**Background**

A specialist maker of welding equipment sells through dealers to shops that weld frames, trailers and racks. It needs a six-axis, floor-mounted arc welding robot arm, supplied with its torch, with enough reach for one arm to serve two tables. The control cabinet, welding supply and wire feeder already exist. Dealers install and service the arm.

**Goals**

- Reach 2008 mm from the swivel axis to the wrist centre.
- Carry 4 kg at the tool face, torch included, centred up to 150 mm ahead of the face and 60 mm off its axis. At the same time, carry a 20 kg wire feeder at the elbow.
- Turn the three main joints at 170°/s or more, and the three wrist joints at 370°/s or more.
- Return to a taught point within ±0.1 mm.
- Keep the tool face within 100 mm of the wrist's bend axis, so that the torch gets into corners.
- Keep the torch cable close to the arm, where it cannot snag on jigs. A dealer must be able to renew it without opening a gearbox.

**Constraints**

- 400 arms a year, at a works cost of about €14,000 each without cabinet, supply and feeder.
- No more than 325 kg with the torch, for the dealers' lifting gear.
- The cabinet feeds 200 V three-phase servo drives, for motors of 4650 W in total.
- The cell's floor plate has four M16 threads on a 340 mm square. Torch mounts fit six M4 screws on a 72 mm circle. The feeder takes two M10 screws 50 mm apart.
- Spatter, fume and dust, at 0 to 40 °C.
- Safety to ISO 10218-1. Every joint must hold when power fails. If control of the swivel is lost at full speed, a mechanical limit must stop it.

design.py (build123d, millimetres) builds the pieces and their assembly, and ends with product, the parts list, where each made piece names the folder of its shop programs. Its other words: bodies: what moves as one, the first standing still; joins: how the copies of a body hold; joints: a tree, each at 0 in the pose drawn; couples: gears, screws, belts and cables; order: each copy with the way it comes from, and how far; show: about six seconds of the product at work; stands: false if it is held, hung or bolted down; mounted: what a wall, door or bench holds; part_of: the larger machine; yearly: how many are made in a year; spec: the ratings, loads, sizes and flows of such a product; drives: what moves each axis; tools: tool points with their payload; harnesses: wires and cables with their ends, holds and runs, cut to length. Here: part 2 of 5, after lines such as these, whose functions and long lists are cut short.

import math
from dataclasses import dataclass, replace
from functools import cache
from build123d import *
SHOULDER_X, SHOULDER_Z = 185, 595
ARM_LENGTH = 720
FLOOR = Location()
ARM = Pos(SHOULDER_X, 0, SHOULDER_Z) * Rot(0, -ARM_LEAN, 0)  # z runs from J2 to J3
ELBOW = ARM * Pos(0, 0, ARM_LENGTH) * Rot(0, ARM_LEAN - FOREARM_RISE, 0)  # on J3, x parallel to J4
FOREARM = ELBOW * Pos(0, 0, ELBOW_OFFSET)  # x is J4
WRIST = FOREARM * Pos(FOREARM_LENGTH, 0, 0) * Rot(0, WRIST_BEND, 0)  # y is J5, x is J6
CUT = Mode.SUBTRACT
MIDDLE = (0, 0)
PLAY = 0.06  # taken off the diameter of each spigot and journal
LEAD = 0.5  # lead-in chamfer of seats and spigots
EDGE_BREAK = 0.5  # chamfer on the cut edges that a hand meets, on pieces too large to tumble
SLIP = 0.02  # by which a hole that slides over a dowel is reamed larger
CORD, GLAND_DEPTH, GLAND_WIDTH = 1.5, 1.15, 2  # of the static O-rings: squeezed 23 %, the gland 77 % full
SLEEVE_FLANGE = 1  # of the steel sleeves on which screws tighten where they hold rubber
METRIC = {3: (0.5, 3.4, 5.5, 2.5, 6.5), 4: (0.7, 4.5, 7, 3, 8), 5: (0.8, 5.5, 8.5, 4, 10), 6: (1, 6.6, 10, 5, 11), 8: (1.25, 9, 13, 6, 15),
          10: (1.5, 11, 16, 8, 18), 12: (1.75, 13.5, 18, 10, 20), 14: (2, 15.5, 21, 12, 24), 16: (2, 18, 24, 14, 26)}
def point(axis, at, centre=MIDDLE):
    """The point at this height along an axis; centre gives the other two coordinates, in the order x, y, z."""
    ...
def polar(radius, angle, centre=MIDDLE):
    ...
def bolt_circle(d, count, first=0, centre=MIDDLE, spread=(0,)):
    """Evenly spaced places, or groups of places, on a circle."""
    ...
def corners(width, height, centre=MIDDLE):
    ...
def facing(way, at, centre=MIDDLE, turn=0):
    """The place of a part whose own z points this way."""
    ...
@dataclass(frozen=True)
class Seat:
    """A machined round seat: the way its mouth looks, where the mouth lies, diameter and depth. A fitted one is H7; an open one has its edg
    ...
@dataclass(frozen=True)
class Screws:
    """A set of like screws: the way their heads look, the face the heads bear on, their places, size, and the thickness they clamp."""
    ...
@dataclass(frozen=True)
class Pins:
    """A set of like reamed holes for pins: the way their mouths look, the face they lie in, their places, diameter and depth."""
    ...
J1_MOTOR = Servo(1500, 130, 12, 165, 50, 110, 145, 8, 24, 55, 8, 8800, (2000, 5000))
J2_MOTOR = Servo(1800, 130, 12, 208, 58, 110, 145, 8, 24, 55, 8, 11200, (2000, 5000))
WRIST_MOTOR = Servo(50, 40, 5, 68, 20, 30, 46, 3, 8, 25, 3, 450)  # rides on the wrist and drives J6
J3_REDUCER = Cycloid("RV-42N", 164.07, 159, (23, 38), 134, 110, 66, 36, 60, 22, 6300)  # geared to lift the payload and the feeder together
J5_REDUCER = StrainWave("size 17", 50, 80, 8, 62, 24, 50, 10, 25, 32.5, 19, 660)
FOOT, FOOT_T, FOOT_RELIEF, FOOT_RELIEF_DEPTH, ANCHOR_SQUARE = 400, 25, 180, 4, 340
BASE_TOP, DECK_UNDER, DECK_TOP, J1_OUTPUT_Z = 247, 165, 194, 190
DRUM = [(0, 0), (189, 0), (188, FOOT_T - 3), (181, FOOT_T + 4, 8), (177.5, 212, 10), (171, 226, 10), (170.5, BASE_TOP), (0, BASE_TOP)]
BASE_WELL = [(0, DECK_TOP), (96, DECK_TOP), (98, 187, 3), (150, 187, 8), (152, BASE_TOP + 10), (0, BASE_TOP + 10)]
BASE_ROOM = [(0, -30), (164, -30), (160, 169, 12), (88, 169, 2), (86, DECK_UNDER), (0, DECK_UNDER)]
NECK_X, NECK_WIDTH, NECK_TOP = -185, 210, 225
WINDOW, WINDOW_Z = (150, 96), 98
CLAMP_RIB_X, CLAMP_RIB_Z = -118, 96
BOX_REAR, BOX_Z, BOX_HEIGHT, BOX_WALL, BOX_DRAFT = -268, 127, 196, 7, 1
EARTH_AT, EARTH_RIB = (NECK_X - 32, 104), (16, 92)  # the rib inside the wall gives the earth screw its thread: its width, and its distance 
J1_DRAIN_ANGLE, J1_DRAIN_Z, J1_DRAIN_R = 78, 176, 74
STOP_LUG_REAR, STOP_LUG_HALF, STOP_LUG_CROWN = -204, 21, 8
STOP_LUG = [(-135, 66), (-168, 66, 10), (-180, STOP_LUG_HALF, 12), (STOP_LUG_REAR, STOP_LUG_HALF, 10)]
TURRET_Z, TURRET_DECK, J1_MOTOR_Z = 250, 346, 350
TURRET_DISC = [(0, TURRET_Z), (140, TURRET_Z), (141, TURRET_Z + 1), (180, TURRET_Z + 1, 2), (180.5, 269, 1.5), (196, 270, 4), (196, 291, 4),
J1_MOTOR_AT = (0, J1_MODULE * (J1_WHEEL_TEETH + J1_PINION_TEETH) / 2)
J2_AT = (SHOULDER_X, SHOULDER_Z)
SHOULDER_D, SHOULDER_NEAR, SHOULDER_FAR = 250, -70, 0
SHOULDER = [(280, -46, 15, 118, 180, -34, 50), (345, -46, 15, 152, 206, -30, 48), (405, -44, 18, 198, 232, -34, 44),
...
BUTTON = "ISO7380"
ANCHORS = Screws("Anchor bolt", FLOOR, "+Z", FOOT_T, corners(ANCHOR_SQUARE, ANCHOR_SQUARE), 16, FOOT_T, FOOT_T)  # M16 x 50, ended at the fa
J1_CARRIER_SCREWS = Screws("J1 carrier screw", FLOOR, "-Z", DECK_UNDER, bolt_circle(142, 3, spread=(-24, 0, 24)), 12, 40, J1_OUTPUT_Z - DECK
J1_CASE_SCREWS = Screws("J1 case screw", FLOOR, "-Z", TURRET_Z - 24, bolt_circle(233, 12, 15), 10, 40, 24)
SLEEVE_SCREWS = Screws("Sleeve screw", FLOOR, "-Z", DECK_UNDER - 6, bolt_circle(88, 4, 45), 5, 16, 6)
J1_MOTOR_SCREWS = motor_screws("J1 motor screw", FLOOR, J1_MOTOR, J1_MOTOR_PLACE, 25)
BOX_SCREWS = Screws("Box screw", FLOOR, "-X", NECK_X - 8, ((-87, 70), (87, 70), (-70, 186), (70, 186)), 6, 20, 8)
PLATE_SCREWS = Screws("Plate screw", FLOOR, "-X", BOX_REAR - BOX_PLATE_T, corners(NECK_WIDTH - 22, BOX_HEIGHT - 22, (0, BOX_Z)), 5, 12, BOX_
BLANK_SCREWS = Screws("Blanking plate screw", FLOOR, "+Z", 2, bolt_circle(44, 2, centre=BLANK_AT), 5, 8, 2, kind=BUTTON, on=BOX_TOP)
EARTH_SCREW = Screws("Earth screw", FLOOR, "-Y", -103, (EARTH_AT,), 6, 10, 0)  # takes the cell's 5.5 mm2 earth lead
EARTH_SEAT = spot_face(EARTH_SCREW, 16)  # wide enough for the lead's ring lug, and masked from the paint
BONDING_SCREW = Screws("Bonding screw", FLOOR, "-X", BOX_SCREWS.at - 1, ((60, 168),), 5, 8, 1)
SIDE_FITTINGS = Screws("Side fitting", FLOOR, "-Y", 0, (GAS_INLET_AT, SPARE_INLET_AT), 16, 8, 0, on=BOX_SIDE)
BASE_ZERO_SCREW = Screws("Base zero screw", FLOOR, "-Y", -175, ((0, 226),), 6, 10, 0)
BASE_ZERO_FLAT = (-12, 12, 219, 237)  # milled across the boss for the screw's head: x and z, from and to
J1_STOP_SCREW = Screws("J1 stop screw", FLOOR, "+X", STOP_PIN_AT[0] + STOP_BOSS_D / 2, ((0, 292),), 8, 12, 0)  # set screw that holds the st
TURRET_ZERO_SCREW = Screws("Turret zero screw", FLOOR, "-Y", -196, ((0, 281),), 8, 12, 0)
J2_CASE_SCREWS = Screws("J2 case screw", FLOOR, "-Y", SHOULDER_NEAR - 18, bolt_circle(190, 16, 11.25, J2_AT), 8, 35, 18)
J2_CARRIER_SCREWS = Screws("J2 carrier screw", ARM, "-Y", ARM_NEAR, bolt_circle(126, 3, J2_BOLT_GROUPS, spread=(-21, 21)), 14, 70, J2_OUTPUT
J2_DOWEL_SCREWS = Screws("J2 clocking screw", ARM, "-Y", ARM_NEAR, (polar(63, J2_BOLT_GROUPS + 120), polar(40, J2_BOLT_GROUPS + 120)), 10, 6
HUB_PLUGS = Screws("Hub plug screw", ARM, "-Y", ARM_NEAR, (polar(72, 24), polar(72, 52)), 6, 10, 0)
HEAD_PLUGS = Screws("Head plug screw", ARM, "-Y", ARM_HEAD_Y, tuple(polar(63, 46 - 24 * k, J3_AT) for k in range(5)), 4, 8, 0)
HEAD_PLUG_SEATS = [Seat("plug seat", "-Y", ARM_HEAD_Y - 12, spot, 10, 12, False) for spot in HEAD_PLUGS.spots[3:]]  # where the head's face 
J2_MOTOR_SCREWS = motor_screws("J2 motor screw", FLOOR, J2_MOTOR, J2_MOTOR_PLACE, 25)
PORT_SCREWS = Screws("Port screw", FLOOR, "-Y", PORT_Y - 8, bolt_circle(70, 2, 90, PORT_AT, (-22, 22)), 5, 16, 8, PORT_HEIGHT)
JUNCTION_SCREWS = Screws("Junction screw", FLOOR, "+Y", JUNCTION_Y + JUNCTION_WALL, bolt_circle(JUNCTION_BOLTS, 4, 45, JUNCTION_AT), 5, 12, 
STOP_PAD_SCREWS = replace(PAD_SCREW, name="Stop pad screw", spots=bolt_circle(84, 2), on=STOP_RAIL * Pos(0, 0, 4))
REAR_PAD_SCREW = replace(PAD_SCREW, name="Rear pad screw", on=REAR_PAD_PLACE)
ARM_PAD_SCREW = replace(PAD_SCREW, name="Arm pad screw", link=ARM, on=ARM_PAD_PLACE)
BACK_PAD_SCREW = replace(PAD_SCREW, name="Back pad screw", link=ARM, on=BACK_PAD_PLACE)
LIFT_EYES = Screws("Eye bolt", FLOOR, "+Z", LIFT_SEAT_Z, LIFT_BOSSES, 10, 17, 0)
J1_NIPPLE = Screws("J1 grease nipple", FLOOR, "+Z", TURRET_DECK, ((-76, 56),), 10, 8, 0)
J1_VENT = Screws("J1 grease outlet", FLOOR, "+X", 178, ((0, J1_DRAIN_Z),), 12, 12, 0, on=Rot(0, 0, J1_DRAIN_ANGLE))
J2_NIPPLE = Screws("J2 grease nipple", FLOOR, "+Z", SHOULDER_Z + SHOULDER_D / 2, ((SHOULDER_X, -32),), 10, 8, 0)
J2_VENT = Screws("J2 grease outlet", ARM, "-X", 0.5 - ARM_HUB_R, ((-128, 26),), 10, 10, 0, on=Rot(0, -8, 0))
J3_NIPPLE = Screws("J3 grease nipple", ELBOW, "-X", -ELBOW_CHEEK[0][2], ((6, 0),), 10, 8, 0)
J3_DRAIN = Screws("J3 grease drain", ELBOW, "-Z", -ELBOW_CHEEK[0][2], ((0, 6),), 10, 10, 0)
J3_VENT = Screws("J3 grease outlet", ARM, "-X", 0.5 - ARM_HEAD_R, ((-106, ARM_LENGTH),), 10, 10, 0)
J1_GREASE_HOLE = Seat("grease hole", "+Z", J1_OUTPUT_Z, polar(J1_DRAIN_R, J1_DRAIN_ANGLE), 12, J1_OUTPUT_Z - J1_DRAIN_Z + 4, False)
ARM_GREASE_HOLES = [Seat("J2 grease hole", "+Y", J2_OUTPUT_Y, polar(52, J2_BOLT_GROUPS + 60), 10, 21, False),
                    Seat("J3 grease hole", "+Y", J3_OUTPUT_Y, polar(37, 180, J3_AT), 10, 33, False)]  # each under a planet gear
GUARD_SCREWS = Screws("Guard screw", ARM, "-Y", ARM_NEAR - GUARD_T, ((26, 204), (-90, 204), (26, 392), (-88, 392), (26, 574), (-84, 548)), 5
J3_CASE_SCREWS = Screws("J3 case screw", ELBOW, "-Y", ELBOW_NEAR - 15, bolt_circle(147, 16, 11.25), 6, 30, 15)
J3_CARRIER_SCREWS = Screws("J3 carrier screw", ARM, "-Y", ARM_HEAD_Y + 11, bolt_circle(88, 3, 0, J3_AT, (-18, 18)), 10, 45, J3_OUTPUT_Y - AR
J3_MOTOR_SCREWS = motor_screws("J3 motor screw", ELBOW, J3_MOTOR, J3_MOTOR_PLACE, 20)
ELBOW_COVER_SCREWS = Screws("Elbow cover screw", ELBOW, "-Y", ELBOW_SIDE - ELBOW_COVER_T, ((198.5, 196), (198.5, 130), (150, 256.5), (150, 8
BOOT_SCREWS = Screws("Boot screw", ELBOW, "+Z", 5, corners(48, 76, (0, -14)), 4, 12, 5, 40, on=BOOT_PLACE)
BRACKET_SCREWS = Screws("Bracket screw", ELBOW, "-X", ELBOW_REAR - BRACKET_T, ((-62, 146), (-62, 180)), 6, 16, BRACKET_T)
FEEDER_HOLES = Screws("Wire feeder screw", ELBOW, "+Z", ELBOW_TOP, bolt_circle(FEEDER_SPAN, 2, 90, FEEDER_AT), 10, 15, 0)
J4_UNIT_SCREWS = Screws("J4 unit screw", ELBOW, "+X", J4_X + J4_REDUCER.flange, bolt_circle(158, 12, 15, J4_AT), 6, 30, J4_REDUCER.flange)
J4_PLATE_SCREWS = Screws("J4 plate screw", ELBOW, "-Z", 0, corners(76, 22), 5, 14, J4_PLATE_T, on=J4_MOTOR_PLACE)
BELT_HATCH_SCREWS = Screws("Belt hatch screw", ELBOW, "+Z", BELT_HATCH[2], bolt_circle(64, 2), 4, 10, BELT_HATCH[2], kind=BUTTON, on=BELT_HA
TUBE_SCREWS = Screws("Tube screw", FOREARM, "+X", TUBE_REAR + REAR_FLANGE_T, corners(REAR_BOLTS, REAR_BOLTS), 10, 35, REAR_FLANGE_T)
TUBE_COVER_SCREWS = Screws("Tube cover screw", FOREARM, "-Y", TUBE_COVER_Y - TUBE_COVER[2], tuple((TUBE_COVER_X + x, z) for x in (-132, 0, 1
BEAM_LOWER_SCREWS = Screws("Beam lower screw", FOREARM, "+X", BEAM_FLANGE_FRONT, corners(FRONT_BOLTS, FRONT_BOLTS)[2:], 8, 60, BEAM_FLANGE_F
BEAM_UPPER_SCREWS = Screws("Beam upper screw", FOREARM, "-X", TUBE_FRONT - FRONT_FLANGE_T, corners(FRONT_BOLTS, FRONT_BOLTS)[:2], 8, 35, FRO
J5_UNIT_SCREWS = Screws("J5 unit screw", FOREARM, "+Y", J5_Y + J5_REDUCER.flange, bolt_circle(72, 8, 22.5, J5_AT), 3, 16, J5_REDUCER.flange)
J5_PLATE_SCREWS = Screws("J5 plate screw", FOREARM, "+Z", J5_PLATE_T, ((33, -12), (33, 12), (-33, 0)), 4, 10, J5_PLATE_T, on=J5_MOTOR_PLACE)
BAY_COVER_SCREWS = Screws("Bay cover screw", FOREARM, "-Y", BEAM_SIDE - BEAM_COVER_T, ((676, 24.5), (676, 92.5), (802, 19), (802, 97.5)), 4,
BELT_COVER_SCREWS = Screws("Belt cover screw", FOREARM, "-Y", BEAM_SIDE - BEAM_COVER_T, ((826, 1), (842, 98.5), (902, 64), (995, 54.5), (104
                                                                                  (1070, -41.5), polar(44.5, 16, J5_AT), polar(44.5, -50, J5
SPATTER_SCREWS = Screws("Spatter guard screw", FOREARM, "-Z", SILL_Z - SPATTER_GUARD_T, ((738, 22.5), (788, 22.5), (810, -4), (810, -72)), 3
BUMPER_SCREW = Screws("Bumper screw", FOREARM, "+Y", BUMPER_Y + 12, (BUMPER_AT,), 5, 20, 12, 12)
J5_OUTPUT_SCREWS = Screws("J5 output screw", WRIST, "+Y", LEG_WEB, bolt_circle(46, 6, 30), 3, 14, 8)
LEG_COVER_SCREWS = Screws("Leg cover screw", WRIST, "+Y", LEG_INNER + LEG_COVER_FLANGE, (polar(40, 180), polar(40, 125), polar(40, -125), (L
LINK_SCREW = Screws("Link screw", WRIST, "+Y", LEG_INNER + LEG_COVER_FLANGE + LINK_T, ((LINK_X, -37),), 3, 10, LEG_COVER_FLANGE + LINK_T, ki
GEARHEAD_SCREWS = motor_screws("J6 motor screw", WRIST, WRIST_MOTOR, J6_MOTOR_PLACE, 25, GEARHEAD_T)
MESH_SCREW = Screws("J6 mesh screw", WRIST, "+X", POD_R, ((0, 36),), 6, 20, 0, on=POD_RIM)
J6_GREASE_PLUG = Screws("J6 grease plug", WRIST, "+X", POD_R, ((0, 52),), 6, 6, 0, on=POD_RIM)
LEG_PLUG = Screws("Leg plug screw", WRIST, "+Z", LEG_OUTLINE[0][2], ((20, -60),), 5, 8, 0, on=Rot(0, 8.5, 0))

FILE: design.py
POD_SCREWS = Screws("Pod screw", WRIST, "-X", SHELF_X - 3, ((POD_AT[0] - 30, POD_AT[1] - 9), (POD_AT[0] + 30, POD_AT[1] - 9)), 3, 10, 3, kind=BUTTON)
RETAINER_SCREWS = Screws("Retainer screw", WRIST, "+Z", J6_RETAINER_X + 3, bolt_circle(98, 6, 25), 3, 8, 3, kind=BUTTON, on=ON_J6)
J6_PINION_SCREW = Screws("J6 pinion screw", WRIST, "+Z", J6_SHAFT_X[1] + 1.3 - SHELF_X, (MIDDLE,), 4, 8, 1.3, on=GEARHEAD_PLACE)
GEAR_COVER_SCREWS = Screws("Gear cover screw", WRIST, "+X", GEAR_COVER_X + GEAR_COVER_T, (*[polar(57, angle) for angle in (-5, 75, 155, 235)], *[polar(36, angle, POD_AT) for angle in (-115, -15)]),
                           3, 12, GEAR_COVER_T, kind=BUTTON)
FLANGE_SCREWS = Screws("Tool flange screw", WRIST, "+Z", 73, bolt_circle(50, 8), 3, 30, 73 - HUB_END_X, TOOL_X - 73, on=ON_J6)
TORCH_PLATE_SCREWS = Screws("Torch plate screw", WRIST, "+Z", TOOL_X + TORCH_PLATE_T - 4.5, bolt_circle(72, 6), 4, 14, TORCH_PLATE_T - 4.5, 4.5, on=ON_J6)
TOOL_DOWEL = Seat("dowel hole", "+Z", TOOL_X, (0, 36), 4, 7)
TORCH_ARM_SCREWS = Screws("Torch arm screw", WRIST, "-Z", TORCH_ARM_Z - TORCH_ARM_T, ((TOOL_X + 6, -7), (TOOL_X + 6, 7)), 5, 20, TORCH_ARM_T)
INSULATOR_SCREWS = Screws("Insulator screw", WRIST, "-Z", TORCH_ARM_Z - TORCH_ARM_T, corners(14, 14, (194, 0)), 5, 20, TORCH_ARM_T)
SENSOR_SCREWS = Screws("Sensor screw", WRIST, "-Z", SENSOR_PAD_Z - 6, corners(24, 16, (158, 0)), 5, 12, 6, 8)
NECK_SCREW = Screws("Neck screw", WRIST, "-Y", -6, ((269, 15),), 5, 16, 6 + SLIT / 2, 14)  # draws the spindle's slit collar shut on the neck's stem
BASE_CLAMP_SCREWS = clamp_screws("Base clamp screw", FLOOR, BASE_CLAMP, BASE_BUNDLE, 12)
CHANNEL_CLAMP_SCREWS = clamp_screws("Channel clamp screw", ARM, CHANNEL_CLAMP, THICK_CONDUIT, 12)
GUARD_CLAMP_SCREWS = [clamp_screws(f"{end} guard clamp screw", ARM, place, THIN_CONDUIT, 6) for end, place in zip(("Lower", "Upper"), GUARD_CLAMPS)]
ELBOW_CLAMP_SCREWS = clamp_screws("Elbow clamp screw", ELBOW, ELBOW_CLAMP, FEEDER_PLUG_D, 6)
ROLL_CLAMP_SCREWS = clamp_screws("Roll clamp screw", ELBOW, ROLL_CLAMP, WRIST_BUNDLE, 8)
LEAD_CLAMP_SCREWS = clamp_screws("Lead clamp screw", ELBOW, LEAD_CLAMP, ELBOW_BUNDLE, 8)
BEAM_CLAMP_SCREWS = [clamp_screws(f"{end} beam clamp screw", FOREARM, place, J6_BUNDLE, 8) for end, place in zip(("Rear", "Middle"), BEAM_CLAMPS)]
TRAY_CLAMP_SCREWS = replace(clamp_screws("Front beam clamp screw", FOREARM, BEAM_CLAMPS[2], J6_BUNDLE, 10), grip=CLAMP_BASE + TRAY_T)
TRAY_SCREW = Screws("Tray screw", FOREARM, "-Y", TRAY_Y - TRAY_T, (TRAY_POST,), 3, 8, TRAY_T, kind=BUTTON)
TRAY_STUDS = Screws("Tray spacer", FOREARM, "-Y", BEAM_FLOOR, (TRAY_POST, *[(head.position.X, head.position.Z) for head in TRAY_CLAMP_SCREWS.heads()]), 3, 6, 0)

# ---------------------------------------------------------------- dowels and zeroing holes
TUBE_DOWEL = Pins("Tube dowel", FOREARM, "+X", TUBE_REAR, ((65, 0),), 8, 11, 18, 8)
BEAM_DOWEL = Pins("Beam dowel", FOREARM, "+X", TUBE_FRONT, ((55, 0),), 6, 13, 20, 8)
COVER_DOWELS = Pins("Gear cover dowel", WRIST, "+X", GEAR_COVER_X, bolt_circle(114, 2, 25), 3, 6, 10, 5)
ARM_DOWELS = Pins("Torch arm dowel", WRIST, "+Z", TORCH_ARM_Z, bolt_circle(42, 2, 90, (TOOL_X + TORCH_PLATE_T / 2, 0)), 4, TORCH_ARM_T, 16, 6)
# In the torch plate one dowel finds a round hole and the other a slot, which takes up the scatter of their distance
ARM_DOWEL_HOLE, ARM_DOWEL_SLOT = (replace(ARM_DOWELS.mating, spots=(at,)).within(ON_J6) for at in ARM_DOWELS.spots)
DOWEL_SLOT_TRAVEL = 1
INSULATOR_DOWELS = replace(ARM_DOWELS, name="Insulator dowel", spots=((138, 0), (194, 0)))
NECK_DOWEL = Pins("Neck dowel", WRIST, "-X", STEM_FLANGE[0], ((0, -15),), 4, STEM_FLANGE[1] - STEM_FLANGE[0], 16, 9)  # fast in the stem's flange, and slides into a radial slot of the spindle
DOWELS = {"forearm": [TUBE_DOWEL, BEAM_DOWEL], "wrist": [COVER_DOWELS], "torch": [ARM_DOWELS, INSULATOR_DOWELS, NECK_DOWEL]}
FLOOR_PINS = Pins("floor plate's pins", FLOOR, "-Z", 0, corners(260, ANCHOR_SQUARE)[::2], 12, 15)
# At the zero of J2 a pin slides through the arm into the turret; at the zeros of J3 to J6 a gauge drops into the holes on both sides of the joint.
ARM_J2_ZERO = Pins("J2 zero", ARM, "-Y", ARM_HEAD_Y, ((0, 113),), 6, 30)
TURRET_J2_ZERO = replace(ARM_J2_ZERO, link=FLOOR, at=SHOULDER_NEAR, depth=10, on=Pos(SHOULDER_X, 0, SHOULDER_Z))
ARM_J3_ZERO = Pins("J3 zero", ARM, "+Z", ARM_HEAD_R - 0.6, ((0, -106),), 6, 8, on=Pos(0, 0, ARM_LENGTH) * Rot(0, -45, 0))
ELBOW_J3_ZERO = Pins("J3 zero", ELBOW, "+Z", ELBOW_CHEEK[0][2], ((0, -16),), 6, 8, on=Rot(0, -45, 0))
ELBOW_J4_ZERO = Pins("J4 zero", ELBOW, "+Z", ELBOW_TOP, ((174, 0),), 6, 7)
FLANGE_J4_ZERO = Pins("J4 zero", FOREARM, "+Z", REAR_FLANGE / 2, ((257, 0),), 6, 8)
BEAM_J5_ZERO = Pins("J5 zero", FOREARM, "+Z", ZERO_BLOCK_TOP, bolt_circle(30, 2, 0, ZERO_BLOCK_AT), 4, 8)
ZERO_GAUGE_SCREWS = Screws("Zero gauge screw", FOREARM, "+Z", ZERO_BLOCK_TOP, bolt_circle(15, 2, 0, ZERO_BLOCK_AT), 4, 7, 0)
WRIST_J5_ZERO = Pins("J5 zero", WRIST, "-X", -LEG_OUTLINE[0][2], ((-60, 0),), 4, 6)
WRIST_J6_ZERO = Pins("J6 zero", WRIST, "+Z", SHELF_R, ((36, 0),), 4, 6)
FLANGE_J6_ZERO = Pins("J6 zero", WRIST, "+Z", TOOL_FLANGE_D / 2 - 0.1, ((80, -4), (80, 4)), 4, 6)

# ---------------------------------------------------------------- small sizes
J1_GREASE_WAY, SPACER_THREAD = 102, 7
GREASE_WAY, SET_SCREW, SOCKET_DEPTH, BOOT_HEIGHT, FEEDER_PLUG_TAIL, CABLE_BLOCK_NOSE = 44, 5, 10, 44, 12, 46
J6_SET_SCREW_PLACE = facing("+Y", WRIST_MOTOR.shaft / 2 + SET_SCREW, (0, 1))
ECCENTRIC, LOBES = 1.2, 39  # of the cycloidal discs
BRACKET_OUTLINE = [(ELBOW_REAR + 1, 136), (ELBOW_REAR + 1, 190), (30, 190, 20), (-30, 176, 60), (-184, 182, 12), (-208, 122, 12), (-170, 118, 12), (-130, 146, 40), (-30, 146, 60), (30, 136, 20)]
LINK_LEGS = (42.5, 25)
BOOT_THROAT = -10
SENSOR_INLET_X, INSULATOR_BACK, INSULATOR_STEP, TOOL_PILOT_D = 106, -62, (179, -34), 60
LINER_COLLAR = (TOOL_X - 5, TOOL_X - 2.5)  # lies between the tool flange and the torch plate's spigot
LINER_PLAY = 0.3  # by which the collar is thinner than its room, so that the torch plate seats on steel
TORCH_PLATE_OUTLINE = [(0, 0, 42), *[(side * (TORCH_ARM_ROOT / 2 - 3), TORCH_ARM_Z + 3, 3) for side in (-1, 1)]]
TORCH_PLATE_SEATS = [Seat("cable bore", "-Z", LINER_COLLAR[1], MIDDLE, WRIST_BORE, TORCH_PLATE_T + 2.5, False, True),
                     Seat("dowel hole", "-Z", TOOL_X, TOOL_DOWEL.centre, 4.1, TORCH_PLATE_T, False, True)]
GEAR_COVER_SEAT = Seat("seal seat", "+X", GEAR_COVER_X + GEAR_COVER_T, MIDDLE, 78, 5)  # for a sealing ring G 70 x 78 x 5
GEAR_COVER_BORE = 73
NECK_THREAD, GAS_HOLE_D, GAS_HOLE_Z, TIP_Z, GUIDE_HOLE_AT, GUIDE_SLOT = 19, 2, 19.5, 34, (0, 30), 6
HOLDER_TAIL, HOLDER_BORE, HOLDER_FLATS, BUSH_END = -16, 7, (10, 7), 16
HOLDER_THREAD, BUSH_THREAD, NOZZLE_THREAD, FINE_PITCH = 11, 15, 20, 1
SLEEVE_GLAND = (BASE_SEATS[1].d - 2 * GLAND_DEPTH, 11)  # its diameter and where it begins
SLEEVE_O_RING = 69.5

# ---------------------------------------------------------------- profiles (radius, height) of turned pieces
BACKLASH = 0.05  # of each gear, in modules
CENTRE_JOURNAL = (CENTRE_BEARING[0] + 0.01) / 2  # k5
J1_WHEEL_FACE, J1_PINION_FACE, J6_FACE = (0, 16), (50, 70), (J6_GEAR_X, J6_GEAR_X + J6_GEAR_WIDTH)
SLEEVE_PROFILE = [(33, -6), (49, -6), (49, 0), (35.97, 0), (35.97, 24), (35, 26), (35, 165), (34, 167), (31, 167), (30, 166), (30, -3)]
J1_WHEEL_PROFILE = [(56.5, 0), (101, 0), (101, 16), (43, 16), (43, 30), (CENTRE_JOURNAL, 30), (CENTRE_JOURNAL, 39), (39.5, 39.5), (37, 39.5), (37, 3), (56, 3), (56, 0.5)]
J1_PINION_PROFILE = [(12.5, 7), (19.5, 7), (20, 7.5), (20, 50), (28, 50), (28, 70), (16.5, 70), (16.5, 55.5), (12, 55.5), (12, 7.5)]
J6_WHEEL_PROFILE = [(30.5, J6_RETAINER_X), (34, J6_RETAINER_X), (34, J6_FACE[0]), (49, J6_FACE[0]), (49, J6_FACE[1]), (35.5, J6_FACE[1]), (35, J6_FACE[1] - 0.5), (35, FLANGE_PILOT_X),
                    (WRIST_BORE / 2, FLANGE_PILOT_X), (WRIST_BORE / 2, HUB_END_X + 0.2), (30, HUB_END_X + 0.2), (30, J6_RETAINER_X + 0.5)]
J6_PINION_PROFILE = [(5.3, J6_SHAFT_X[0]), (11, J6_SHAFT_X[0]), (11, J6_FACE[0]), (31, J6_FACE[0]), (31, J6_FACE[1]), (8, J6_FACE[1]),
                     (8, J6_SHAFT_X[1] + 0.3), (5, J6_SHAFT_X[1] + 0.3), (5, J6_SHAFT_X[0] + 0.3)]
TWIST_HUB_PROFILE = [(WRIST_BORE / 2 + LEAD, 28), (34, 28), (34, J6_BEARING_X), (29.995, J6_BEARING_X), (29.995, HUB_END_X - LEAD), (29.5, HUB_END_X), (WRIST_BORE / 2, HUB_END_X), (WRIST_BORE / 2, 28 + LEAD)]  # 60 h6
TOOL_FLANGE_PROFILE = [(WRIST_BORE / 2, FLANGE_PILOT_X), (34.49, FLANGE_PILOT_X), (34.99, FLANGE_PILOT_X + LEAD), (34.99, 66), (52, 66), (TOOL_FLANGE_D / 2, 67), (TOOL_FLANGE_D / 2, TOOL_X - 3), (50, TOOL_X),
                       (TOOL_PILOT_D / 2 + LEAD, TOOL_X), (TOOL_PILOT_D / 2, TOOL_X - LEAD), (TOOL_PILOT_D / 2, LINER_COLLAR[0]), (WRIST_BORE / 2, LINER_COLLAR[0])]
GUIDE_TUBE_PROFILE = [(19, -128), (21.5, -128), (22, -127.5), (22, 0), (27.9, 0), (27.9, 3), (19, 3), (16.5, 0.5), (16.5, -125.5)]
WRIST_LINER_PROFILE = [(19.2, 27.5), (19.9, 27.5), (19.9, LINER_COLLAR[0]), (29, LINER_COLLAR[0]), (29, LINER_COLLAR[1] - LINER_PLAY), (20, LINER_COLLAR[1] - LINER_PLAY),
                       (18.3, LINER_COLLAR[0]), (18.3, 30.5)]
LEAD_SHANK_R, LEAD_PILOT_R, LEAD_THREAD_R, LEAD_TUBE_END = J5_REDUCER.bore / 2 - 0.5, (LEAD_PILOT_D - PLAY) / 2, LEAD_THREAD[0] / 2, (6.5, 12.5)
LEAD_TUBE_PROFILE = [(DRUM_D / 2 - DRUM_WALL, DRUM_ENDS[0]), (DRUM_D / 2, DRUM_ENDS[0]), (DRUM_D / 2, DRUM_ENDS[1]), (11.5, DRUM_ENDS[1]), (LEAD_SHANK_R, DRUM_ENDS[1] + 2.5),
                     (LEAD_SHANK_R, 0), (LEAD_PILOT_R, 0), (LEAD_PILOT_R, 4.5), (LEAD_THREAD_R, 5), (LEAD_THREAD_R, LEAD_TUBE_END[1] - LEAD), (LEAD_THREAD_R - LEAD, LEAD_TUBE_END[1]),
                     (6.3, LEAD_TUBE_END[1]), (5.5, LEAD_TUBE_END[1] - 2), (5.5, DRUM_FLOOR + 5), (10, DRUM_FLOOR), (DRUM_D / 2 - DRUM_WALL, DRUM_FLOOR)]
CABLE_GUIDE_PROFILE = [(18, 0), (44.5, 0), (45.04, 0.5), (45.04, 11), (44.5, 12), (18, 12), (15, 9), (15, 3)]
STOP_PIN_R, STEM_R, SOCKET_R = (STOP_PIN_D - PLAY) / 2, (NECK_D - SLIP) / 2, CONDUCTOR_D / 2 + 0.05
STOP_PIN_PROFILE = [(0, STOP_PIN_Z[0]), (STOP_PIN_R - 1, STOP_PIN_Z[0]), (STOP_PIN_R, STOP_PIN_Z[0] + 1), (STOP_PIN_R, STOP_PIN_Z[1] - 1), (STOP_PIN_R - 1, STOP_PIN_Z[1]), (0, STOP_PIN_Z[1])]
NECK_STEM_PROFILE = [(NECK_BORE / 2, STEM_START), (STEM_R - 1, STEM_START), (STEM_R, STEM_START + 1), (STEM_R, STEM_FLANGE[0]), (SPINDLE_D / 2, STEM_FLANGE[0]), (SPINDLE_D / 2, STEM_FLANGE[1] - 1),
                     (SPINDLE_D / 2 - 1, STEM_FLANGE[1]), (SOCKET_R + LEAD, STEM_FLANGE[1]), (SOCKET_R, STEM_FLANGE[1] - LEAD), (SOCKET_R, NECK_START), (NECK_BORE / 2, NECK_START)]
TIP_HOLDER_PROFILE = [(HOLDER_BORE / 2, HOLDER_TAIL), (4.8, HOLDER_TAIL), (HOLDER_THREAD / 2, HOLDER_TAIL + 0.7), (HOLDER_THREAD / 2, -3), (4.85, -3), (4.85, 0), (BUSH_THREAD / 2, 0),
                      (BUSH_THREAD / 2, BUSH_END - 0.5), (7, BUSH_END), (6, BUSH_END), (6, TIP_Z), (3, TIP_Z), (3, TIP_Z - 9), (2.5, TIP_Z - 9), (2.5, GAS_HOLE_Z + 2.4), (HOLDER_BORE / 2, GAS_HOLE_Z + 2)]
NOZZLE_BUSH_PROFILE = [(BUSH_THREAD / 2, 0), (NOZZLE_D / 2, 0), (NOZZLE_D / 2, 2), (9.3, 2), (9.3, 4), (NOZZLE_THREAD / 2, 4), (NOZZLE_THREAD / 2, BUSH_END - 0.6), (9.4, BUSH_END), (BUSH_THREAD / 2, BUSH_END)]
NOZZLE_PROFILE = [(NOZZLE_THREAD / 2, 2), (NOZZLE_D / 2, 2), (NOZZLE_D / 2, 54), (10, NOZZLE_LENGTH), (8, NOZZLE_LENGTH), (8, NOZZLE_LENGTH - 3), (9.5, 52), (9.5, BUSH_END + 2), (NOZZLE_THREAD / 2, BUSH_END + 2)]


# ---------------------------------------------------------------- sketches
def circle(d, centre=MIDDLE):
    return Face(Wire.make_circle(d / 2, Plane((*centre, 0))))


def outline(points):
    """A polygon; a third number at a corner is its radius."""
    runs = []
    for before, corner, after in zip([points[-1], *points], points, [*points[1:], points[0]]):
        here = Vector(*corner[:2])
        if len(corner) < 3 or not corner[2]:
            runs.append([here])
            continue
        back, on = (Vector(*before[:2]) - here).normalized(), (Vector(*after[:2]) - here).normalized()
        half = math.acos(back.dot(on)) / 2
        reach = corner[2] / math.tan(half)
        runs.append([here + back * reach, here + (back + on).normalized() * corner[2] * (1 / math.sin(half) - 1), here + on * reach])
    return closed(runs)


def closed(runs):
    """A face through corners and three-point arcs, with straight lines between them."""
    edges = []
    for run, following in zip(runs, [*runs[1:], runs[0]]):
        if len(run) == 3:
            edges.append(Edge.make_three_point_arc(*run))
        if (run[-1] - following[0]).length > 1e-6:
            edges.append(Edge.make_line(run[-1], following[0]))
    face = Face(Wire(edges))
    return face if face.normal_at().Z > 0 else -face


def rectangle(width, height, radius=0, centre=MIDDLE):
    return outline([(*corner, radius) for corner in corners(width, height, centre)])


def between(u0, u1, v0, v1, radius=0):
    return rectangle(u1 - u0, v1 - v0, radius, ((u0 + u1) / 2, (v0 + v1) / 2))


def buttress(width, height, before, after, centre=MIDDLE):
    """The side view of a stop, whose face looks along the first axis."""
    u, v = centre
    return outline([(u - height, v - width / 2 - before), (u, v - width / 2, 3), (u, v + width / 2, 3), (u - height, v + width / 2 + after)])


def wrapped(circles, inset=0):
    """The outline that a belt takes anticlockwise round circles (u, v, radius); it bends inward at a negative radius."""
    rounds = [(u, v, r - inset) for u, v, r in circles]
    leaves = [math.degrees(math.atan2(b[1] - a[1], b[0] - a[0]) - math.acos((a[2] - b[2]) / math.dist(a[:2], b[:2])))
              for a, b in zip(rounds, [*rounds[1:], rounds[0]])]
    runs = []
    for (u, v, r), first, last in zip(rounds, [leaves[-1], *leaves], leaves):
        span = (last - first) % 360 - 360 * (r < 0)
        runs.append([Vector(*polar(r, first + span * share, (u, v))) for share in (0, 0.5, 1)])
    return closed(runs)


def octagon(width, chamfer_by, radius, crown=0):
    """A square with cut corners; crown lifts the middle of both sides, as draft from the parting."""
    a, b = width / 2, width / 2 - chamfer_by
    side = [(a - crown, -b, radius), *([(a, 0)] if crown else []), (a - crown, b, radius), *([(b, a, radius), (-b, a, radius)] if chamfer_by else [])]
    return outline([*side, *[(-p[0], -p[1], *p[2:]) for p in side]])


def level(axis, at):
    return {"X": Plane.YZ.offset(at), "Y": Plane.XZ.offset(-at), "Z": Plane.XY.offset(at)}[axis[-1]]

# ---------------------------------------------------------------- features, each made in the open BuildPart
def pad(sketch, axis, start, end, edges=(0, 0), draft=0, mode=Mode.ADD, place=FLOOR):
    """Extrudes a sketch along an axis; edges are the radii round its two ends."""
    face, way = level(axis, start) * sketch, point(axis, end - start)
    face = face if face.normal_at().dot(way) > 0 else -face
    solid = Solid.extrude_taper(face, way, draft) if draft else Solid.extrude(face, way)
    for radius, k in zip(edges, (0, -1)):
        if radius:
            solid = solid.fillet(radius, solid.faces().sort_by(Axis((0, 0, 0), way))[k].outer_wire().edges())
    add(place * solid, mode=mode)


def spin(profile, place=FLOOR, mode=Mode.ADD):
    """Revolves a profile of (radius, height) about the z of a place."""
    add(place * Solid.revolve(Plane.XZ * outline(profile), 360, Axis.Z), mode=mode)


def flow(axis, sections, mode=Mode.ADD, ruled=False):
    """Lofts through sketches at their heights along an axis."""
    loft([level(axis, at) * sketch for at, sketch in sections], ruled=ruled, mode=mode)


def ring(bore, outside, start, end):
    return [(bore / 2, start), (outside / 2, start), (outside / 2, end), (bore / 2, end)]


def hole_profile(d, depth, lead):
    r = d / 2
    mouth = [(r, -lead), (r + lead, 0), (r + lead, 0.5)] if lead else [(r, 0.5)]
    return [(0, -depth), (r, -depth), *mouth, (0, 0.5)]


def bore(*seats):
    for seat in seats:
        spin(hole_profile(seat.d, seat.depth, LEAD * (seat.fitted or seat.open)), facing(seat.way, seat.at, seat.centre), CUT)


def drill_blind(hole):
    """A hole that ends in the point of a 118 degree drill."""
    r = hole.d / 2
    spin([(0, 0), (r, 0), (r, -hole.depth), (0, -hole.depth - r * math.tan(math.radians(31)))], facing(hole.way, hole.at, hole.centre), CUT)


def ream(*sets):
    for pins in sets:
        for mouth in pins.mouths():
            spin(hole_profile(pins.d, pins.depth, LEAD), mouth, CUT)


def slot_for(pins, travel):
    """A dowel's hole, drawn out along its y, with the same lead-in."""
    ends = [(0, side * travel / 2, pins.d / 2) for side in (-1, 1)]
    for mouth in pins.mouths():
        pad(wrapped(ends), "Z", 0, -pins.depth, mode=CUT, place=mouth)
        pad(wrapped(ends, -LEAD), "Z", 0, -LEAD, draft=45, mode=CUT, place=mouth)


def break_edges(part, rims):
    chamfer([edge for rim in rims for edge, _ in rim.edges(part)], EDGE_BREAK)


def drill(screws, profile):
    tool = Solid.revolve(Plane.XZ * outline(profile), 360, Axis.Z)
    add([head * tool for head in screws.heads()], mode=CUT)


def clear(*sets):
    """Clearance holes, with their counterbores."""
    for s in sets:
        r, wide = METRIC[s.d][1] / 2, METRIC[s.d][4] / 2
        drill(s, [(0, -s.grip), (r, -s.grip), (r, 0), *([(wide, 0), (wide, s.sink)] if s.sink else []), (0, s.sink)])


def sleeve_profile(screws, inside, top, tight=0):
    shank, flange = (screws.d + 1.6 - tight) / 2, screws.d + 0.5
    return [(inside / 2, -screws.grip), (shank, -screws.grip), (shank, -SLEEVE_FLANGE), (flange, -SLEEVE_FLANGE), (flange, top), (inside / 2, top)]


def clear_for_sleeves(screws):
    """Holes in rubber, 6 to 7 % under their sleeves."""
    drill(screws, sleeve_profile(screws, 0, screws.sink, tight=0.4))


def tap(*sets, through=0):
    """Tapped holes: blind, or through a wall of this thickness."""
    for s in sets:
        r, core, top = s.d / 2, s.core / 2, -s.grip
        blind = [(r, top - s.thread_depth), (core, top - s.thread_depth), (core, top - s.drill_depth), (0, top - s.drill_depth - core * math.tan(math.radians(20)))]
        drill(s, [(0, top + 1), (r, top + 1), *([(r, top - through), (0, top - through)] if through else blind)])


# ---------------------------------------------------------------- castings: outer skin and cored room
@cache
def base_skin():
    with BuildPart() as skin:
        pad(rectangle(FOOT, FOOT, 12), "Z", 0, FOOT_T, (0, 3), draft=2)
        spin(DRUM)
        pad(between(NECK_X + 3, -60, -NECK_WIDTH / 2 - 4, NECK_WIDTH / 2 + 4, 8), "Z", 10, NECK_TOP + 1, (0, 4), draft=1)
        pad(rectangle(NECK_WIDTH - 4, BOX_HEIGHT - 4, 8, (0, BOX_Z)), "X", NECK_X + 12, NECK_X)
        with BuildPart():
            pad(outline([*STOP_LUG, *[(x, -y, *r) for x, y, *r in reversed(STOP_LUG)]]), "Z", NECK_TOP - 5, BASE_TOP - 1, (0, STOP_LUG_CROWN), draft=1.5)
            pad(between(BOX_REAR, NECK_X, -NECK_WIDTH / 2, NECK_WIDTH / 2), "Z", BOX_Z, NECK_TOP + 2, mode=CUT)  # the lug's nose stands over the connector box
        pad(between(-11, 11, -177.2, -158, 3), "Z", 204, 236, draft=1.5)  # J1 zero mark
        spin(BASE_WELL, mode=CUT)
    return skin.part


@cache
def base_room():
    with BuildPart() as room:
        spin(BASE_ROOM)
        pad(rectangle(*WINDOW, 16, (0, WINDOW_Z)), "X", -100, NECK_X - 30)
        pad(rectangle(22, 70, 6, (CLAMP_RIB_X, 0)), "Z", DECK_TOP, CLAMP_RIB_Z, mode=CUT)
        pad(between(J1_DRAIN_R, 175, -14, 14, 6), "Z", DECK_TOP, DECK_UNDER + 1, (0, 2), mode=CUT, place=Rot(0, 0, J1_DRAIN_ANGLE))  # rib round the grease outlet
    return room.part


def shoulder_section(row, wall=0):
    z, rear, heel, toe, front, nose, far = row
    near = SHOULDER_NEAR + 3 + wall
    radius = 16 - wall / 2
    return z, outline([(heel + wall / 2, near, radius), (toe - wall / 2, near, radius), (front - wall, nose + wall / 2, radius),
                       (front - wall, far - wall, radius), (rear + wall, far - wall, radius), (rear + wall, min(-22, far - 38) + wall / 2, radius)])


@cache
def turret_skin():
    with BuildPart() as skin:
        spin(TURRET_DISC)
        flow("Z", [shoulder_section(row) for row in SHOULDER])
        pad(circle(SHOULDER_D, J2_AT), "Y", SHOULDER_NEAR, SHOULDER_FAR - 3, (6, 14))
        pad(rectangle(*J2_PAD), "Y", -20, SHOULDER_FAR)
        pad(rectangle(J2_MOTOR.square + 24, J2_MOTOR.square + 16, 20, J2_AT), "Y", SHOULDER_FAR, 40, mode=CUT)
        pad(rectangle(J1_MOTOR.square + 4, J1_MOTOR.square + 4, 18, J1_MOTOR_AT), "Z", 274, J1_MOTOR_Z)
        pad(circle(PORT_BOSS_D, PORT_AT), "Y", -50, PORT_Y, (0, 5))
        pad(circle(JUNCTION_D, JUNCTION_AT), "Y", -10, JUNCTION_Y)
        for spot in LIFT_BOSSES:
            pad(circle(LIFT_BOSS_D, spot), "Z", 276, LIFT_BOSS_TOP, (4, 0))
            spin(EYE_ROOM, Pos(*spot, LIFT_BOSS_TOP), CUT)
        pad(wrapped([(160, 0, STOP_BOSS_D / 2 + 8), (*STOP_PIN_AT, STOP_BOSS_D / 2)]), "Z", *STOP_BOSS_Z, (1, 6))  # boss of the J1 stop pin
        pad(outline([(170, 300), (206, 300), (222, 390), (200, 390)]), "Y", -9, 9, (3, 3))  # rib from it up the shoulder's front
        pad(between(-REAR_LEDGE[1] / 2, REAR_LEDGE[1] / 2, 14 - REAR_LEDGE[0], 14, 5), "Z", -REAR_LEDGE[2], 0, (4, 2), place=REAR_PAD_PLACE)  # ledge of the rear stop pad
        pad(rectangle(132, 28, 6), "Z", -14, 4, (0, 2), place=STOP_RAIL)
    return skin.part


@cache
def turret_room():
    inner, outer, ceiling = LIGHTENING
    with BuildPart() as room:
        spin([(inner, TURRET_Z - 20), (outer, TURRET_Z - 20), (outer, ceiling, 12), (inner, ceiling, 12)])
        pad(between(-62, 62, 0, 200), "Z", TURRET_Z - 20, TURRET_DECK, mode=CUT)
        pad(circle(GEAR_ROOM_D - 6), "Z", TURRET_Z - 20, GEAR_ROOM_TOP - 3)
        pad(circle(PINION_ROOM_D, J1_MOTOR_AT), "Z", PINION_ROOM_FLOOR, J1_MOTOR_Z + 20, (3, 0))
        pad(circle(50), "Z", GEAR_ROOM_TOP - 10, 380)
        flow("Z", [shoulder_section(row, SHOULDER_WALL) for row in [(356, *SHOULDER[1][1:]), SHOULDER[2], (480, 2, 40, 236, 258, -44, 26)]])
        pad(rectangle(70, 50, 24, PORT_AT), "Y", -30, PORT_Y - 20)
        pad(rectangle(74, 56, 27, (JUNCTION_AT[0], JUNCTION_AT[1] - 8)), "Y", -10, JUNCTION_Y + 20)
    return room.part


@cache
def arm_skin():
    with BuildPart() as skin:
        pad(wrapped(ARM_OUTLINE), "Y", ARM_PARTING, ARM_NEAR, (0, 8), draft=ARM_DRAFT)
        # The channel's walls sweep down to the face of the head.
        pad(outline([(ARM_NEAR - 5, 590), (ARM_HEAD_Y, 690, 120), (ARM_HEAD_Y, 820), (ARM_NEAR - 5, 820)]), "X", -150, 150, mode=CUT)
        pad(wrapped(ARM_OUTLINE), "Y", ARM_PARTING, ARM_FAR, (0, 14), draft=ARM_DRAFT)
        pad(circle(J3_REDUCER.body_d + 2, J3_AT), "Y", ARM_FAR - 6, J3_OUTPUT_Y + 4, draft=ARM_DRAFT)
        # Relief over the J2 reducer's case and screws.
        spin([(0, 0), (108, 0), (126, 30), (0, 30)], facing("+Y", J2_OUTPUT_Y + 4), CUT)
        for end in (ARM_PARTING - 16, ARM_PARTING + 16):
            pad(outline([(36, 150), (64, 186, 5), (36, 222)]), "Y", ARM_PARTING, end, (0, 1), draft=ARM_DRAFT)  # lug on the front edge
        pad(outline(STOP_PEG), "Y", ARM_FAR - 2, STOP_PEG_END, (0, 2), draft=ARM_DRAFT)  # J2 stop peg
        for end in (ARM_PARTING - 42, ARM_PARTING + 6):
            pad(buttress(*PAD_PLINTH, ARM_PAD_AT), "Y", ARM_PARTING, end, (0, 1), draft=ARM_DRAFT)
        pad(buttress(*BACK_LEDGE, BACK_PAD_AT), "Y", ARM_PARTING, ARM_FAR - 6, (0, 1), draft=ARM_DRAFT, place=ELBOW_THROWN_BACK)
        with BuildPart(mode=CUT):
            left, right = CHANNEL_X - CHANNEL_WIDTH / 2, CHANNEL_X + CHANNEL_WIDTH / 2
            pad(outline([(-74, 20), (68, 20), (right, 182, 60), (right, 700), (left, 700), (left, 182, 60), (-94, 130, 60)]), "Y", ARM_NEAR - 1, ARM_HEAD_Y, draft=3)
            spin([(0, 0), (ARM_HUB_R - 3, 0), (ARM_HUB_R - 6, 50), (0, 50)], facing("-Y", ARM_HEAD_Y + 2), CUT)
        for low, high in ARM_POCKETS:
            pad(between(left + 5, right - 5, low, high, 14), "Y", ARM_HEAD_Y - 1, CHANNEL_FLOOR, (0, 6), draft=3, mode=CUT)
        head_rim = skin.edges().filter_by(GeomType.CIRCLE).filter_by_position(Axis.Y, ARM_HEAD_Y - 1, ARM_HEAD_Y + 1).sort_by(Axis.Z)[-1]
        fillet(head_rim, 2)
    return skin.part


def elbow_box(inset=0):
    sketch = outline(ELBOW_BOX)
    return Face(sketch.outer_wire().offset_2d(-inset)) if inset else sketch


def elbow_section(inset=0):
    return outline([(ELBOW_SIDE - 40, 60), (84 - inset, 60), (84 - inset, 263 - inset, 70 - inset), (ELBOW_SIDE - 40, 263 - inset)])


def j4_motor_relief(wall=0):
    """Room for the J4 motor's sliding plate, and for the cutter that faces its seat"""
    length, width, radius = J4_PLATE
    plate = rectangle(length + 6 + 2 * wall, width + 2 * (J4_SLIDE + 1 + wall), radius + 3 + wall)
    for sketch, back in ((plate, 6 + wall), (circle(2 * (BULGE_R + 4 + wall)), 70)):
        pad(sketch, "Z", J4_PLATE_T + 3 + wall, -back, mode=CUT, place=J4_MOTOR_PLACE)


@cache
def elbow_skin():
    with BuildPart() as skin:
        pad(elbow_box(), "Y", ELBOW_SIDE, 90)
        pad(elbow_section(), "X", 0, J4_X, mode=Mode.INTERSECT)
        pad(wrapped(ELBOW_CHEEK), "Y", ELBOW_NEAR + 3, ELBOW_FAR, (6, 12))
        pad(circle(J3_REDUCER.flange_d + 5), "Y", 0, ELBOW_NEAR)
        pad(circle(J4_BOSS_D, J4_AT), "X", 180, J4_X, (8, 0))
        with BuildPart():  # the stop horn runs out flush with the front wall
            pad(Rot(0, 0, 90) * buttress(*STOP_HORN), "X", -STOP_PAD[0] / 2, STOP_PAD[0] / 2 + 3, (2, 2), place=HORN_PLACE)
            split(bisect_by=level("X", ELBOW_FRONT), keep=Keep.BOTTOM)
        pad(wrapped([(*J4_AT, 62), (*J4_MOTOR_AT, BULGE_R + 2)]), "X", BULGE_REAR + 3, 196, (3, 14))
        j4_motor_relief()
        pad(circle(2 * BULGE_R, J4_MOTOR_AT), "X", BULGE_REAR, BULGE_FRONT, (0, 24))
        pad(rectangle(*BELT_HATCH[:2], 6), "Z", -16, 0, place=BELT_HATCH_PLACE)
        pad(outline(CHEEK_RECESS), "Y", ELBOW_NEAR, ELBOW_NEAR + 3 + CHEEK_RECESS_DEPTH, (0, 3), mode=CUT)
    return skin.part


@cache
def elbow_room():
    with BuildPart() as room:
        pad(elbow_box(ELBOW_WALL), "Y", ELBOW_SIDE - 20, 90)
        pad(elbow_section(ELBOW_WALL - 2), "X", 0, J4_X, mode=Mode.INTERSECT)
        pad(circle(J4_BOSS_D + 4, J4_AT), "X", 186, J4_X, mode=CUT)
        pad(rectangle(24, FEEDER_SPAN + 24, 11, FEEDER_AT), "Z", ELBOW_TOP, ELBOW_TOP - FEEDER_PAD, (0, 3), mode=CUT)
        pad(wrapped([(88, 52, 18), (150, 106, 20), (102, 128, 14), (58, 84, 14)]), "Y", ELBOW_NEAR + 14, ELBOW_FAR - 11, (6, 6))
        j4_motor_relief(ELBOW_WALL - 2)
        pad(wrapped([(*J4_AT, 50), (*J4_MOTOR_AT, 36)]), "X", *BELT_ROOM)
        pad(rectangle(BELT_WINDOW, BELT_ROOM[1] - BELT_ROOM[0], 8), "Z", -24, 20, place=BELT_HATCH_PLACE)
        pad(circle(64, J4_MOTOR_AT), "X", BULGE_REAR - 20, BULGE_FRONT - 11, (0, 14))
        pad(circle(THICK_CONDUIT), "Z", -ELBOW_WALL - 4, 20, place=BOOT_PLACE)
        pad(circle(100), "Y", ELBOW_NEAR - 20, J3_MOTOR_Y - J3_MOTOR_WALL, (0, 5))
    return room.part


@cache
def tube_skin():
    crown = 1.2
    with BuildPart() as skin:
        flow("X", [(x, octagon(TUBE_WIDTH + more, TUBE_CHAMFER + more / 2, 14, crown)) for x, more in
                   ((TUBE_REAR + 10, 22), (TUBE_REAR + 26, 6), (TUBE_REAR + 46, 0), (TUBE_FRONT - 40, 0), (TUBE_FRONT - 10, 6))], ruled=True)
        pad(octagon(REAR_FLANGE, 0, REAR_FLANGE_R, crown), "X", TUBE_REAR, TUBE_REAR + REAR_FLANGE_T)
        pad(octagon(FRONT_FLANGE, 0, 14, crown), "X", TUBE_FRONT - FRONT_FLANGE_T, TUBE_FRONT)
    return skin.part


def root_sections(rows):
    return [(x, between(*sizes)) for x, *sizes in rows]


@cache
def beam_skin():
    with BuildPart() as skin:
        pad(wrapped(BEAM_OUTLINE), "Y", BEAM_SIDE, BEAM_INNER, (0, 9))
        pad(circle(J5_REDUCER.flange_d + 4, J5_AT), "Y", BEAM_FLOOR, J5_Y)
        pad(circle(BUMPER[0] + 5, BUMPER_AT), "Y", BEAM_FLOOR, BUMPER_Y, (0, 1))  # the bumper's seat
        pad(rectangle(BEAM_FLANGE, BEAM_FLANGE, 16), "X", TUBE_FRONT, BEAM_FLANGE_FRONT, (0, 5))
        for rows in (BEAM_CHEEK, BEAM_CHIN, BEAM_HOOD):
            flow("X", root_sections(rows))
        pad(outline(SILL), "Z", SILL_Z, 56)
        pad(rectangle(*ZERO_BLOCK, 2, ZERO_BLOCK_AT), "Z", 40, ZERO_BLOCK_TOP)
    return skin.part


@cache
def beam_room():
    x, z = J5_MOTOR_AT
    with BuildPart() as room:
        pad(wrapped(BEAM_OUTLINE, BEAM_RIM), "Y", BEAM_SIDE - 20, BEAM_FLOOR)
        pad(rectangle(*J5_PLATE, J5_MOTOR_AT), "Y", BEAM_FLOOR, J5_PLATE_Y, mode=CUT)  # raised seat of the motor's plate
        spin([(0, -20), (42, -20), (42, BEAM_SEATS[0].depth), (18, BEAM_SEATS[0].depth), (18, 40), (23, 90), (23, 120), (0, 120)], facing("+X", TUBE_FRONT))
        flow("X", root_sections(BEAM_DUCT), ruled=True)
        pad(between(BAY_REAR, x + 27, BEAM_INNER + 1, BAY_FAR, 10), "Z", BAY_FLOOR, z + 27, (0, 5))
        pad(outline(CHEEK_POCKET), "Z", 4, BAY_FLOOR, (3, 0))
        pad(outline(SILL_HOLE), "Z", SILL_Z - 12, BAY_FLOOR)
        pad(between(692, 726, 34, 72, 10), "Y", BEAM_FLOOR - 5, BEAM_INNER + 15)
        pad(rectangle(50, 46, 6, J5_MOTOR_AT), "Y", BEAM_FLOOR - 5, BEAM_INNER + 15)
    return room.part


@cache
def wrist_skin():
    with BuildPart() as skin:
        pad(wrapped(LEG_OUTLINE), "Y", LEG_OUTER, LEG_INNER, (0, 2))
        pad(circle(60), "Y", LEG_INNER, LEG_WEB, (0, 2), mode=CUT)
        pad(wrapped(SHELF_OUTLINE), "X", SHELF_X, GEAR_COVER_X, (4, 0))
        pad(between(*POD_LEDGE), "X", SHELF_X, SHELF_X + POD_LEDGE_T, (0, 2))
    return skin.part


# ---------------------------------------------------------------- cast pieces
def tap_and_drill_on(screws, depth):
    tap(screws)
    drill(screws, [(0, 0), (screws.core / 2, 0), (screws.core / 2, -depth), (0, -depth)])


@cache
def base_casting():
    with BuildPart() as casting:
        add(base_skin())
        add(base_room(), mode=CUT)
    return casting.part


def make_base():
    with BuildPart() as base:
        add(base_casting())
        for size in ((FOOT + 2, FOOT_RELIEF), (FOOT_RELIEF, FOOT + 2)):
            pad(rectangle(*size), "Z", 0, FOOT_RELIEF_DEPTH, mode=CUT)
        break_edges(base.part, BASE_RIMS)
        pad(between(*BASE_ZERO_FLAT), "Y", BASE_ZERO_SCREW.at, -FOOT / 2, mode=CUT)
        bore(*BASE_SEATS)
        drill_blind(J1_GREASE_HOLE)
        ream(FLOOR_PINS)
        tap_and_drill_on(J1_VENT, J1_GREASE_WAY)
        clear(ANCHORS, J1_CARRIER_SCREWS)
        tap(SLEEVE_SCREWS, BOX_SCREWS, BASE_CLAMP_SCREWS, BASE_ZERO_SCREW)
    return base.part


@cache
def box_casting():
    inner = (NECK_WIDTH - 2 * BOX_WALL - 3, BOX_HEIGHT - 2 * BOX_WALL - 3)
    with BuildPart() as casting:
        pad(rectangle(NECK_WIDTH, BOX_HEIGHT, 10, (0, BOX_Z)), "X", NECK_X, BOX_REAR, draft=BOX_DRAFT)
        pad(rectangle(*inner, 26, (0, BOX_Z)), "X", BOX_REAR, BOX_SCREWS.at, draft=BOX_DRAFT, mode=CUT)
        pad(rectangle(*WINDOW, 16, (0, WINDOW_Z)), "X", BOX_SCREWS.at, NECK_X, draft=3, mode=CUT)
        pad(rectangle(BOX_WALL + 2, EARTH_RIB[0], 3, (-EARTH_RIB[1] - BOX_WALL / 2 - 1, EARTH_AT[1])), "X", BOX_SCREWS.at, EARTH_AT[0] - EARTH_RIB[0] / 2 - 1, (0, 2), draft=BOX_DRAFT)
    return casting.part


def make_connector_box():
    with BuildPart() as box:
        add(box_casting())
        pad(circle(SPARE_ENTRY, BLANK_AT), "Z", 1, -14, mode=CUT, place=BOX_TOP)  # spare entry for a built-in welding lead
        bore(EARTH_SEAT)
        clear(BOX_SCREWS)
        tap(PLATE_SCREWS)
        tap(BONDING_SCREW, through=BOX_SCREWS.grip)
        tap(BLANK_SCREWS, EARTH_SCREW, SIDE_FITTINGS, through=20)
    return box.part


@cache
def turret_casting():
    with BuildPart() as casting:
        add(turret_skin())
        add(turret_room(), mode=CUT)
    return casting.part


def make_turret():
    with BuildPart() as turret:
        add(turret_casting())
        break_edges(turret.part, [J1_PAD_RIM])
        with BuildPart(mode=CUT):  # the J2 pad's broken edge stops short of the shoulder
            half = J2_PAD[0] / 2 + EDGE_BREAK
            pad(between(SHOULDER_X - half, SHOULDER_X + half, J2_PAD_RUN_OUT, SHOULDER_Z + half), "Y", SHOULDER_FAR - EDGE_BREAK, SHOULDER_FAR)
            pad(rectangle(*J2_PAD), "Y", SHOULDER_FAR - EDGE_BREAK, SHOULDER_FAR, draft=45, mode=CUT)
        bore(*TURRET_SEATS, *LIFT_SEATS, STOP_PIN_SEAT)
        ream(TURRET_J2_ZERO)
        tap(J1_CASE_SCREWS, J1_MOTOR_SCREWS, J2_CASE_SCREWS, J2_MOTOR_SCREWS, PORT_SCREWS, JUNCTION_SCREWS, STOP_PAD_SCREWS, REAR_PAD_SCREW, TURRET_ZERO_SCREW)
        tap(J1_STOP_SCREW, through=J1_STOP_SCREW.length + 3)
        for nipple in (J1_NIPPLE, J2_NIPPLE):
            tap_and_drill_on(nipple, GREASE_WAY)
        tap_and_drill_on(LIFT_EYES, LIFT_SEAT_Z - TURRET_Z)
    return turret.part

def make_lower_arm():
    with BuildPart() as arm:
        add(arm_skin())
        break_edges(arm.part, ARM_RIMS)
        bore(*ARM_SEATS, *ARM_GREASE_HOLES, *HEAD_PLUG_SEATS)
        ream(ARM_J2_ZERO, ARM_J3_ZERO)
        for outlet in (J2_VENT, J3_VENT):
            tap_and_drill_on(outlet, GREASE_WAY)
        for spot in ARM_DRAINS:
            pad(circle(DRAIN_D, spot), "Y", ARM_FAR, CHANNEL_FLOOR, mode=CUT)
        clear(J2_CARRIER_SCREWS, J2_DOWEL_SCREWS, J3_CARRIER_SCREWS)
        tap(GUARD_SCREWS, HUB_PLUGS, HEAD_PLUGS, ARM_PAD_SCREW, BACK_PAD_SCREW, CHANNEL_CLAMP_SCREWS)
    return arm.part


@cache
def elbow_casting():
    with BuildPart() as casting:
        add(elbow_skin())
        add(elbow_room(), mode=CUT)
    return casting.part


def make_elbow_housing():
    with BuildPart() as housing:
        add(elbow_casting())
        break_edges(housing.part, ELBOW_RIMS)
        bore(*ELBOW_SEATS)
        ream(ELBOW_J3_ZERO, ELBOW_J4_ZERO)
        tap(J3_CASE_SCREWS, J3_MOTOR_SCREWS, J4_UNIT_SCREWS, J4_PLATE_SCREWS, BELT_HATCH_SCREWS, ELBOW_COVER_SCREWS, FEEDER_HOLES)
        tap(BOOT_SCREWS, BRACKET_SCREWS, ROLL_CLAMP_SCREWS, LEAD_CLAMP_SCREWS, through=ELBOW_WALL)
        for nipple in (J3_NIPPLE, J3_DRAIN):
            tap_and_drill_on(nipple, GREASE_WAY)
    return housing.part


@cache
def tube_room():
    with BuildPart() as room:
        pad(octagon(TUBE_WIDTH - 2 * TUBE_WALL, TUBE_CHAMFER - 4, 8), "X", TUBE_REAR + 22, TUBE_FRONT - 16, (5, 5))
        pad(circle(98), "X", TUBE_REAR - 20, TUBE_REAR + 40)
        pad(circle(74), "X", TUBE_FRONT - 40, TUBE_FRONT + 20)
    return room.part


@cache
def tube_casting():
    with BuildPart() as casting:
        add(tube_skin())
        add(tube_room(), mode=CUT)
    return casting.part


def spigot(inside, d, height, place):
    r = (d - PLAY) / 2
    spin([(inside / 2, 0), (r, 0), (r, height - LEAD), (r - LEAD, height), (inside / 2, height)], place)


def make_forearm_tube():
    with BuildPart() as tube:
        add(tube_casting())
        spigot(74, TUBE_SPIGOT_D, TUBE_SPIGOT, facing("+X", TUBE_FRONT))
        bore(*TUBE_SEATS)
        pad(rectangle(TUBE_COVER[0] + 2, TUBE_WIDTH, 0, (TUBE_COVER_X, 0)), "Y", TUBE_COVER_Y, -TUBE_WIDTH, mode=CUT)
        for spot in HAND_HOLES:
            pad(rectangle(*HAND_HOLE, spot), "Y", TUBE_COVER_Y, TUBE_COVER_Y + TUBE_WALL, mode=CUT)
        tap(TUBE_COVER_SCREWS, through=TUBE_WALL)
        ream(TUBE_DOWEL.mating, BEAM_DOWEL)
        clear(TUBE_SCREWS, BEAM_UPPER_SCREWS)
        tap(BEAM_LOWER_SCREWS, through=FRONT_FLANGE_T)
    return tube.part


@cache
def beam_casting():
    with BuildPart() as casting:
        add(beam_skin())
        add(beam_room(), mode=CUT)
    return casting.part


def make_wrist_beam():
    with BuildPart() as beam:
        add(beam_casting())
        break_edges(beam.part, [BEAM_FLANGE_RIM])
        bore(*BEAM_SEATS)
        pad(circle(DRAIN_D, BEAM_DRAIN), "Y", BEAM_FLOOR, BEAM_INNER, mode=CUT)
        clear(BEAM_LOWER_SCREWS)
        tap(BEAM_UPPER_SCREWS, J5_UNIT_SCREWS, BAY_COVER_SCREWS, BELT_COVER_SCREWS, J5_PLATE_SCREWS, SPATTER_SCREWS, ZERO_GAUGE_SCREWS, TRAY_STUDS, *BEAM_CLAMP_SCREWS)
        ream(BEAM_DOWEL.mating, BEAM_J5_ZERO)
        tap(BUMPER_SCREW, through=BUMPER_Y - BEAM_FLOOR)
    return beam.part


def make_wrist_body():
    with BuildPart() as body:
        add(wrist_skin())
        bore(*WRIST_SEATS)
        clear(J5_OUTPUT_SCREWS)
        tap(LEG_COVER_SCREWS, LINK_SCREW, GEARHEAD_SCREWS, POD_SCREWS, RETAINER_SCREWS, GEAR_COVER_SCREWS, LEG_PLUG)
        for screw in (MESH_SCREW, J6_GREASE_PLUG):
            tap(screw, through=screw.length + 4)
        ream(COVER_DOWELS, WRIST_J5_ZERO, WRIST_J6_ZERO)
    return body.part
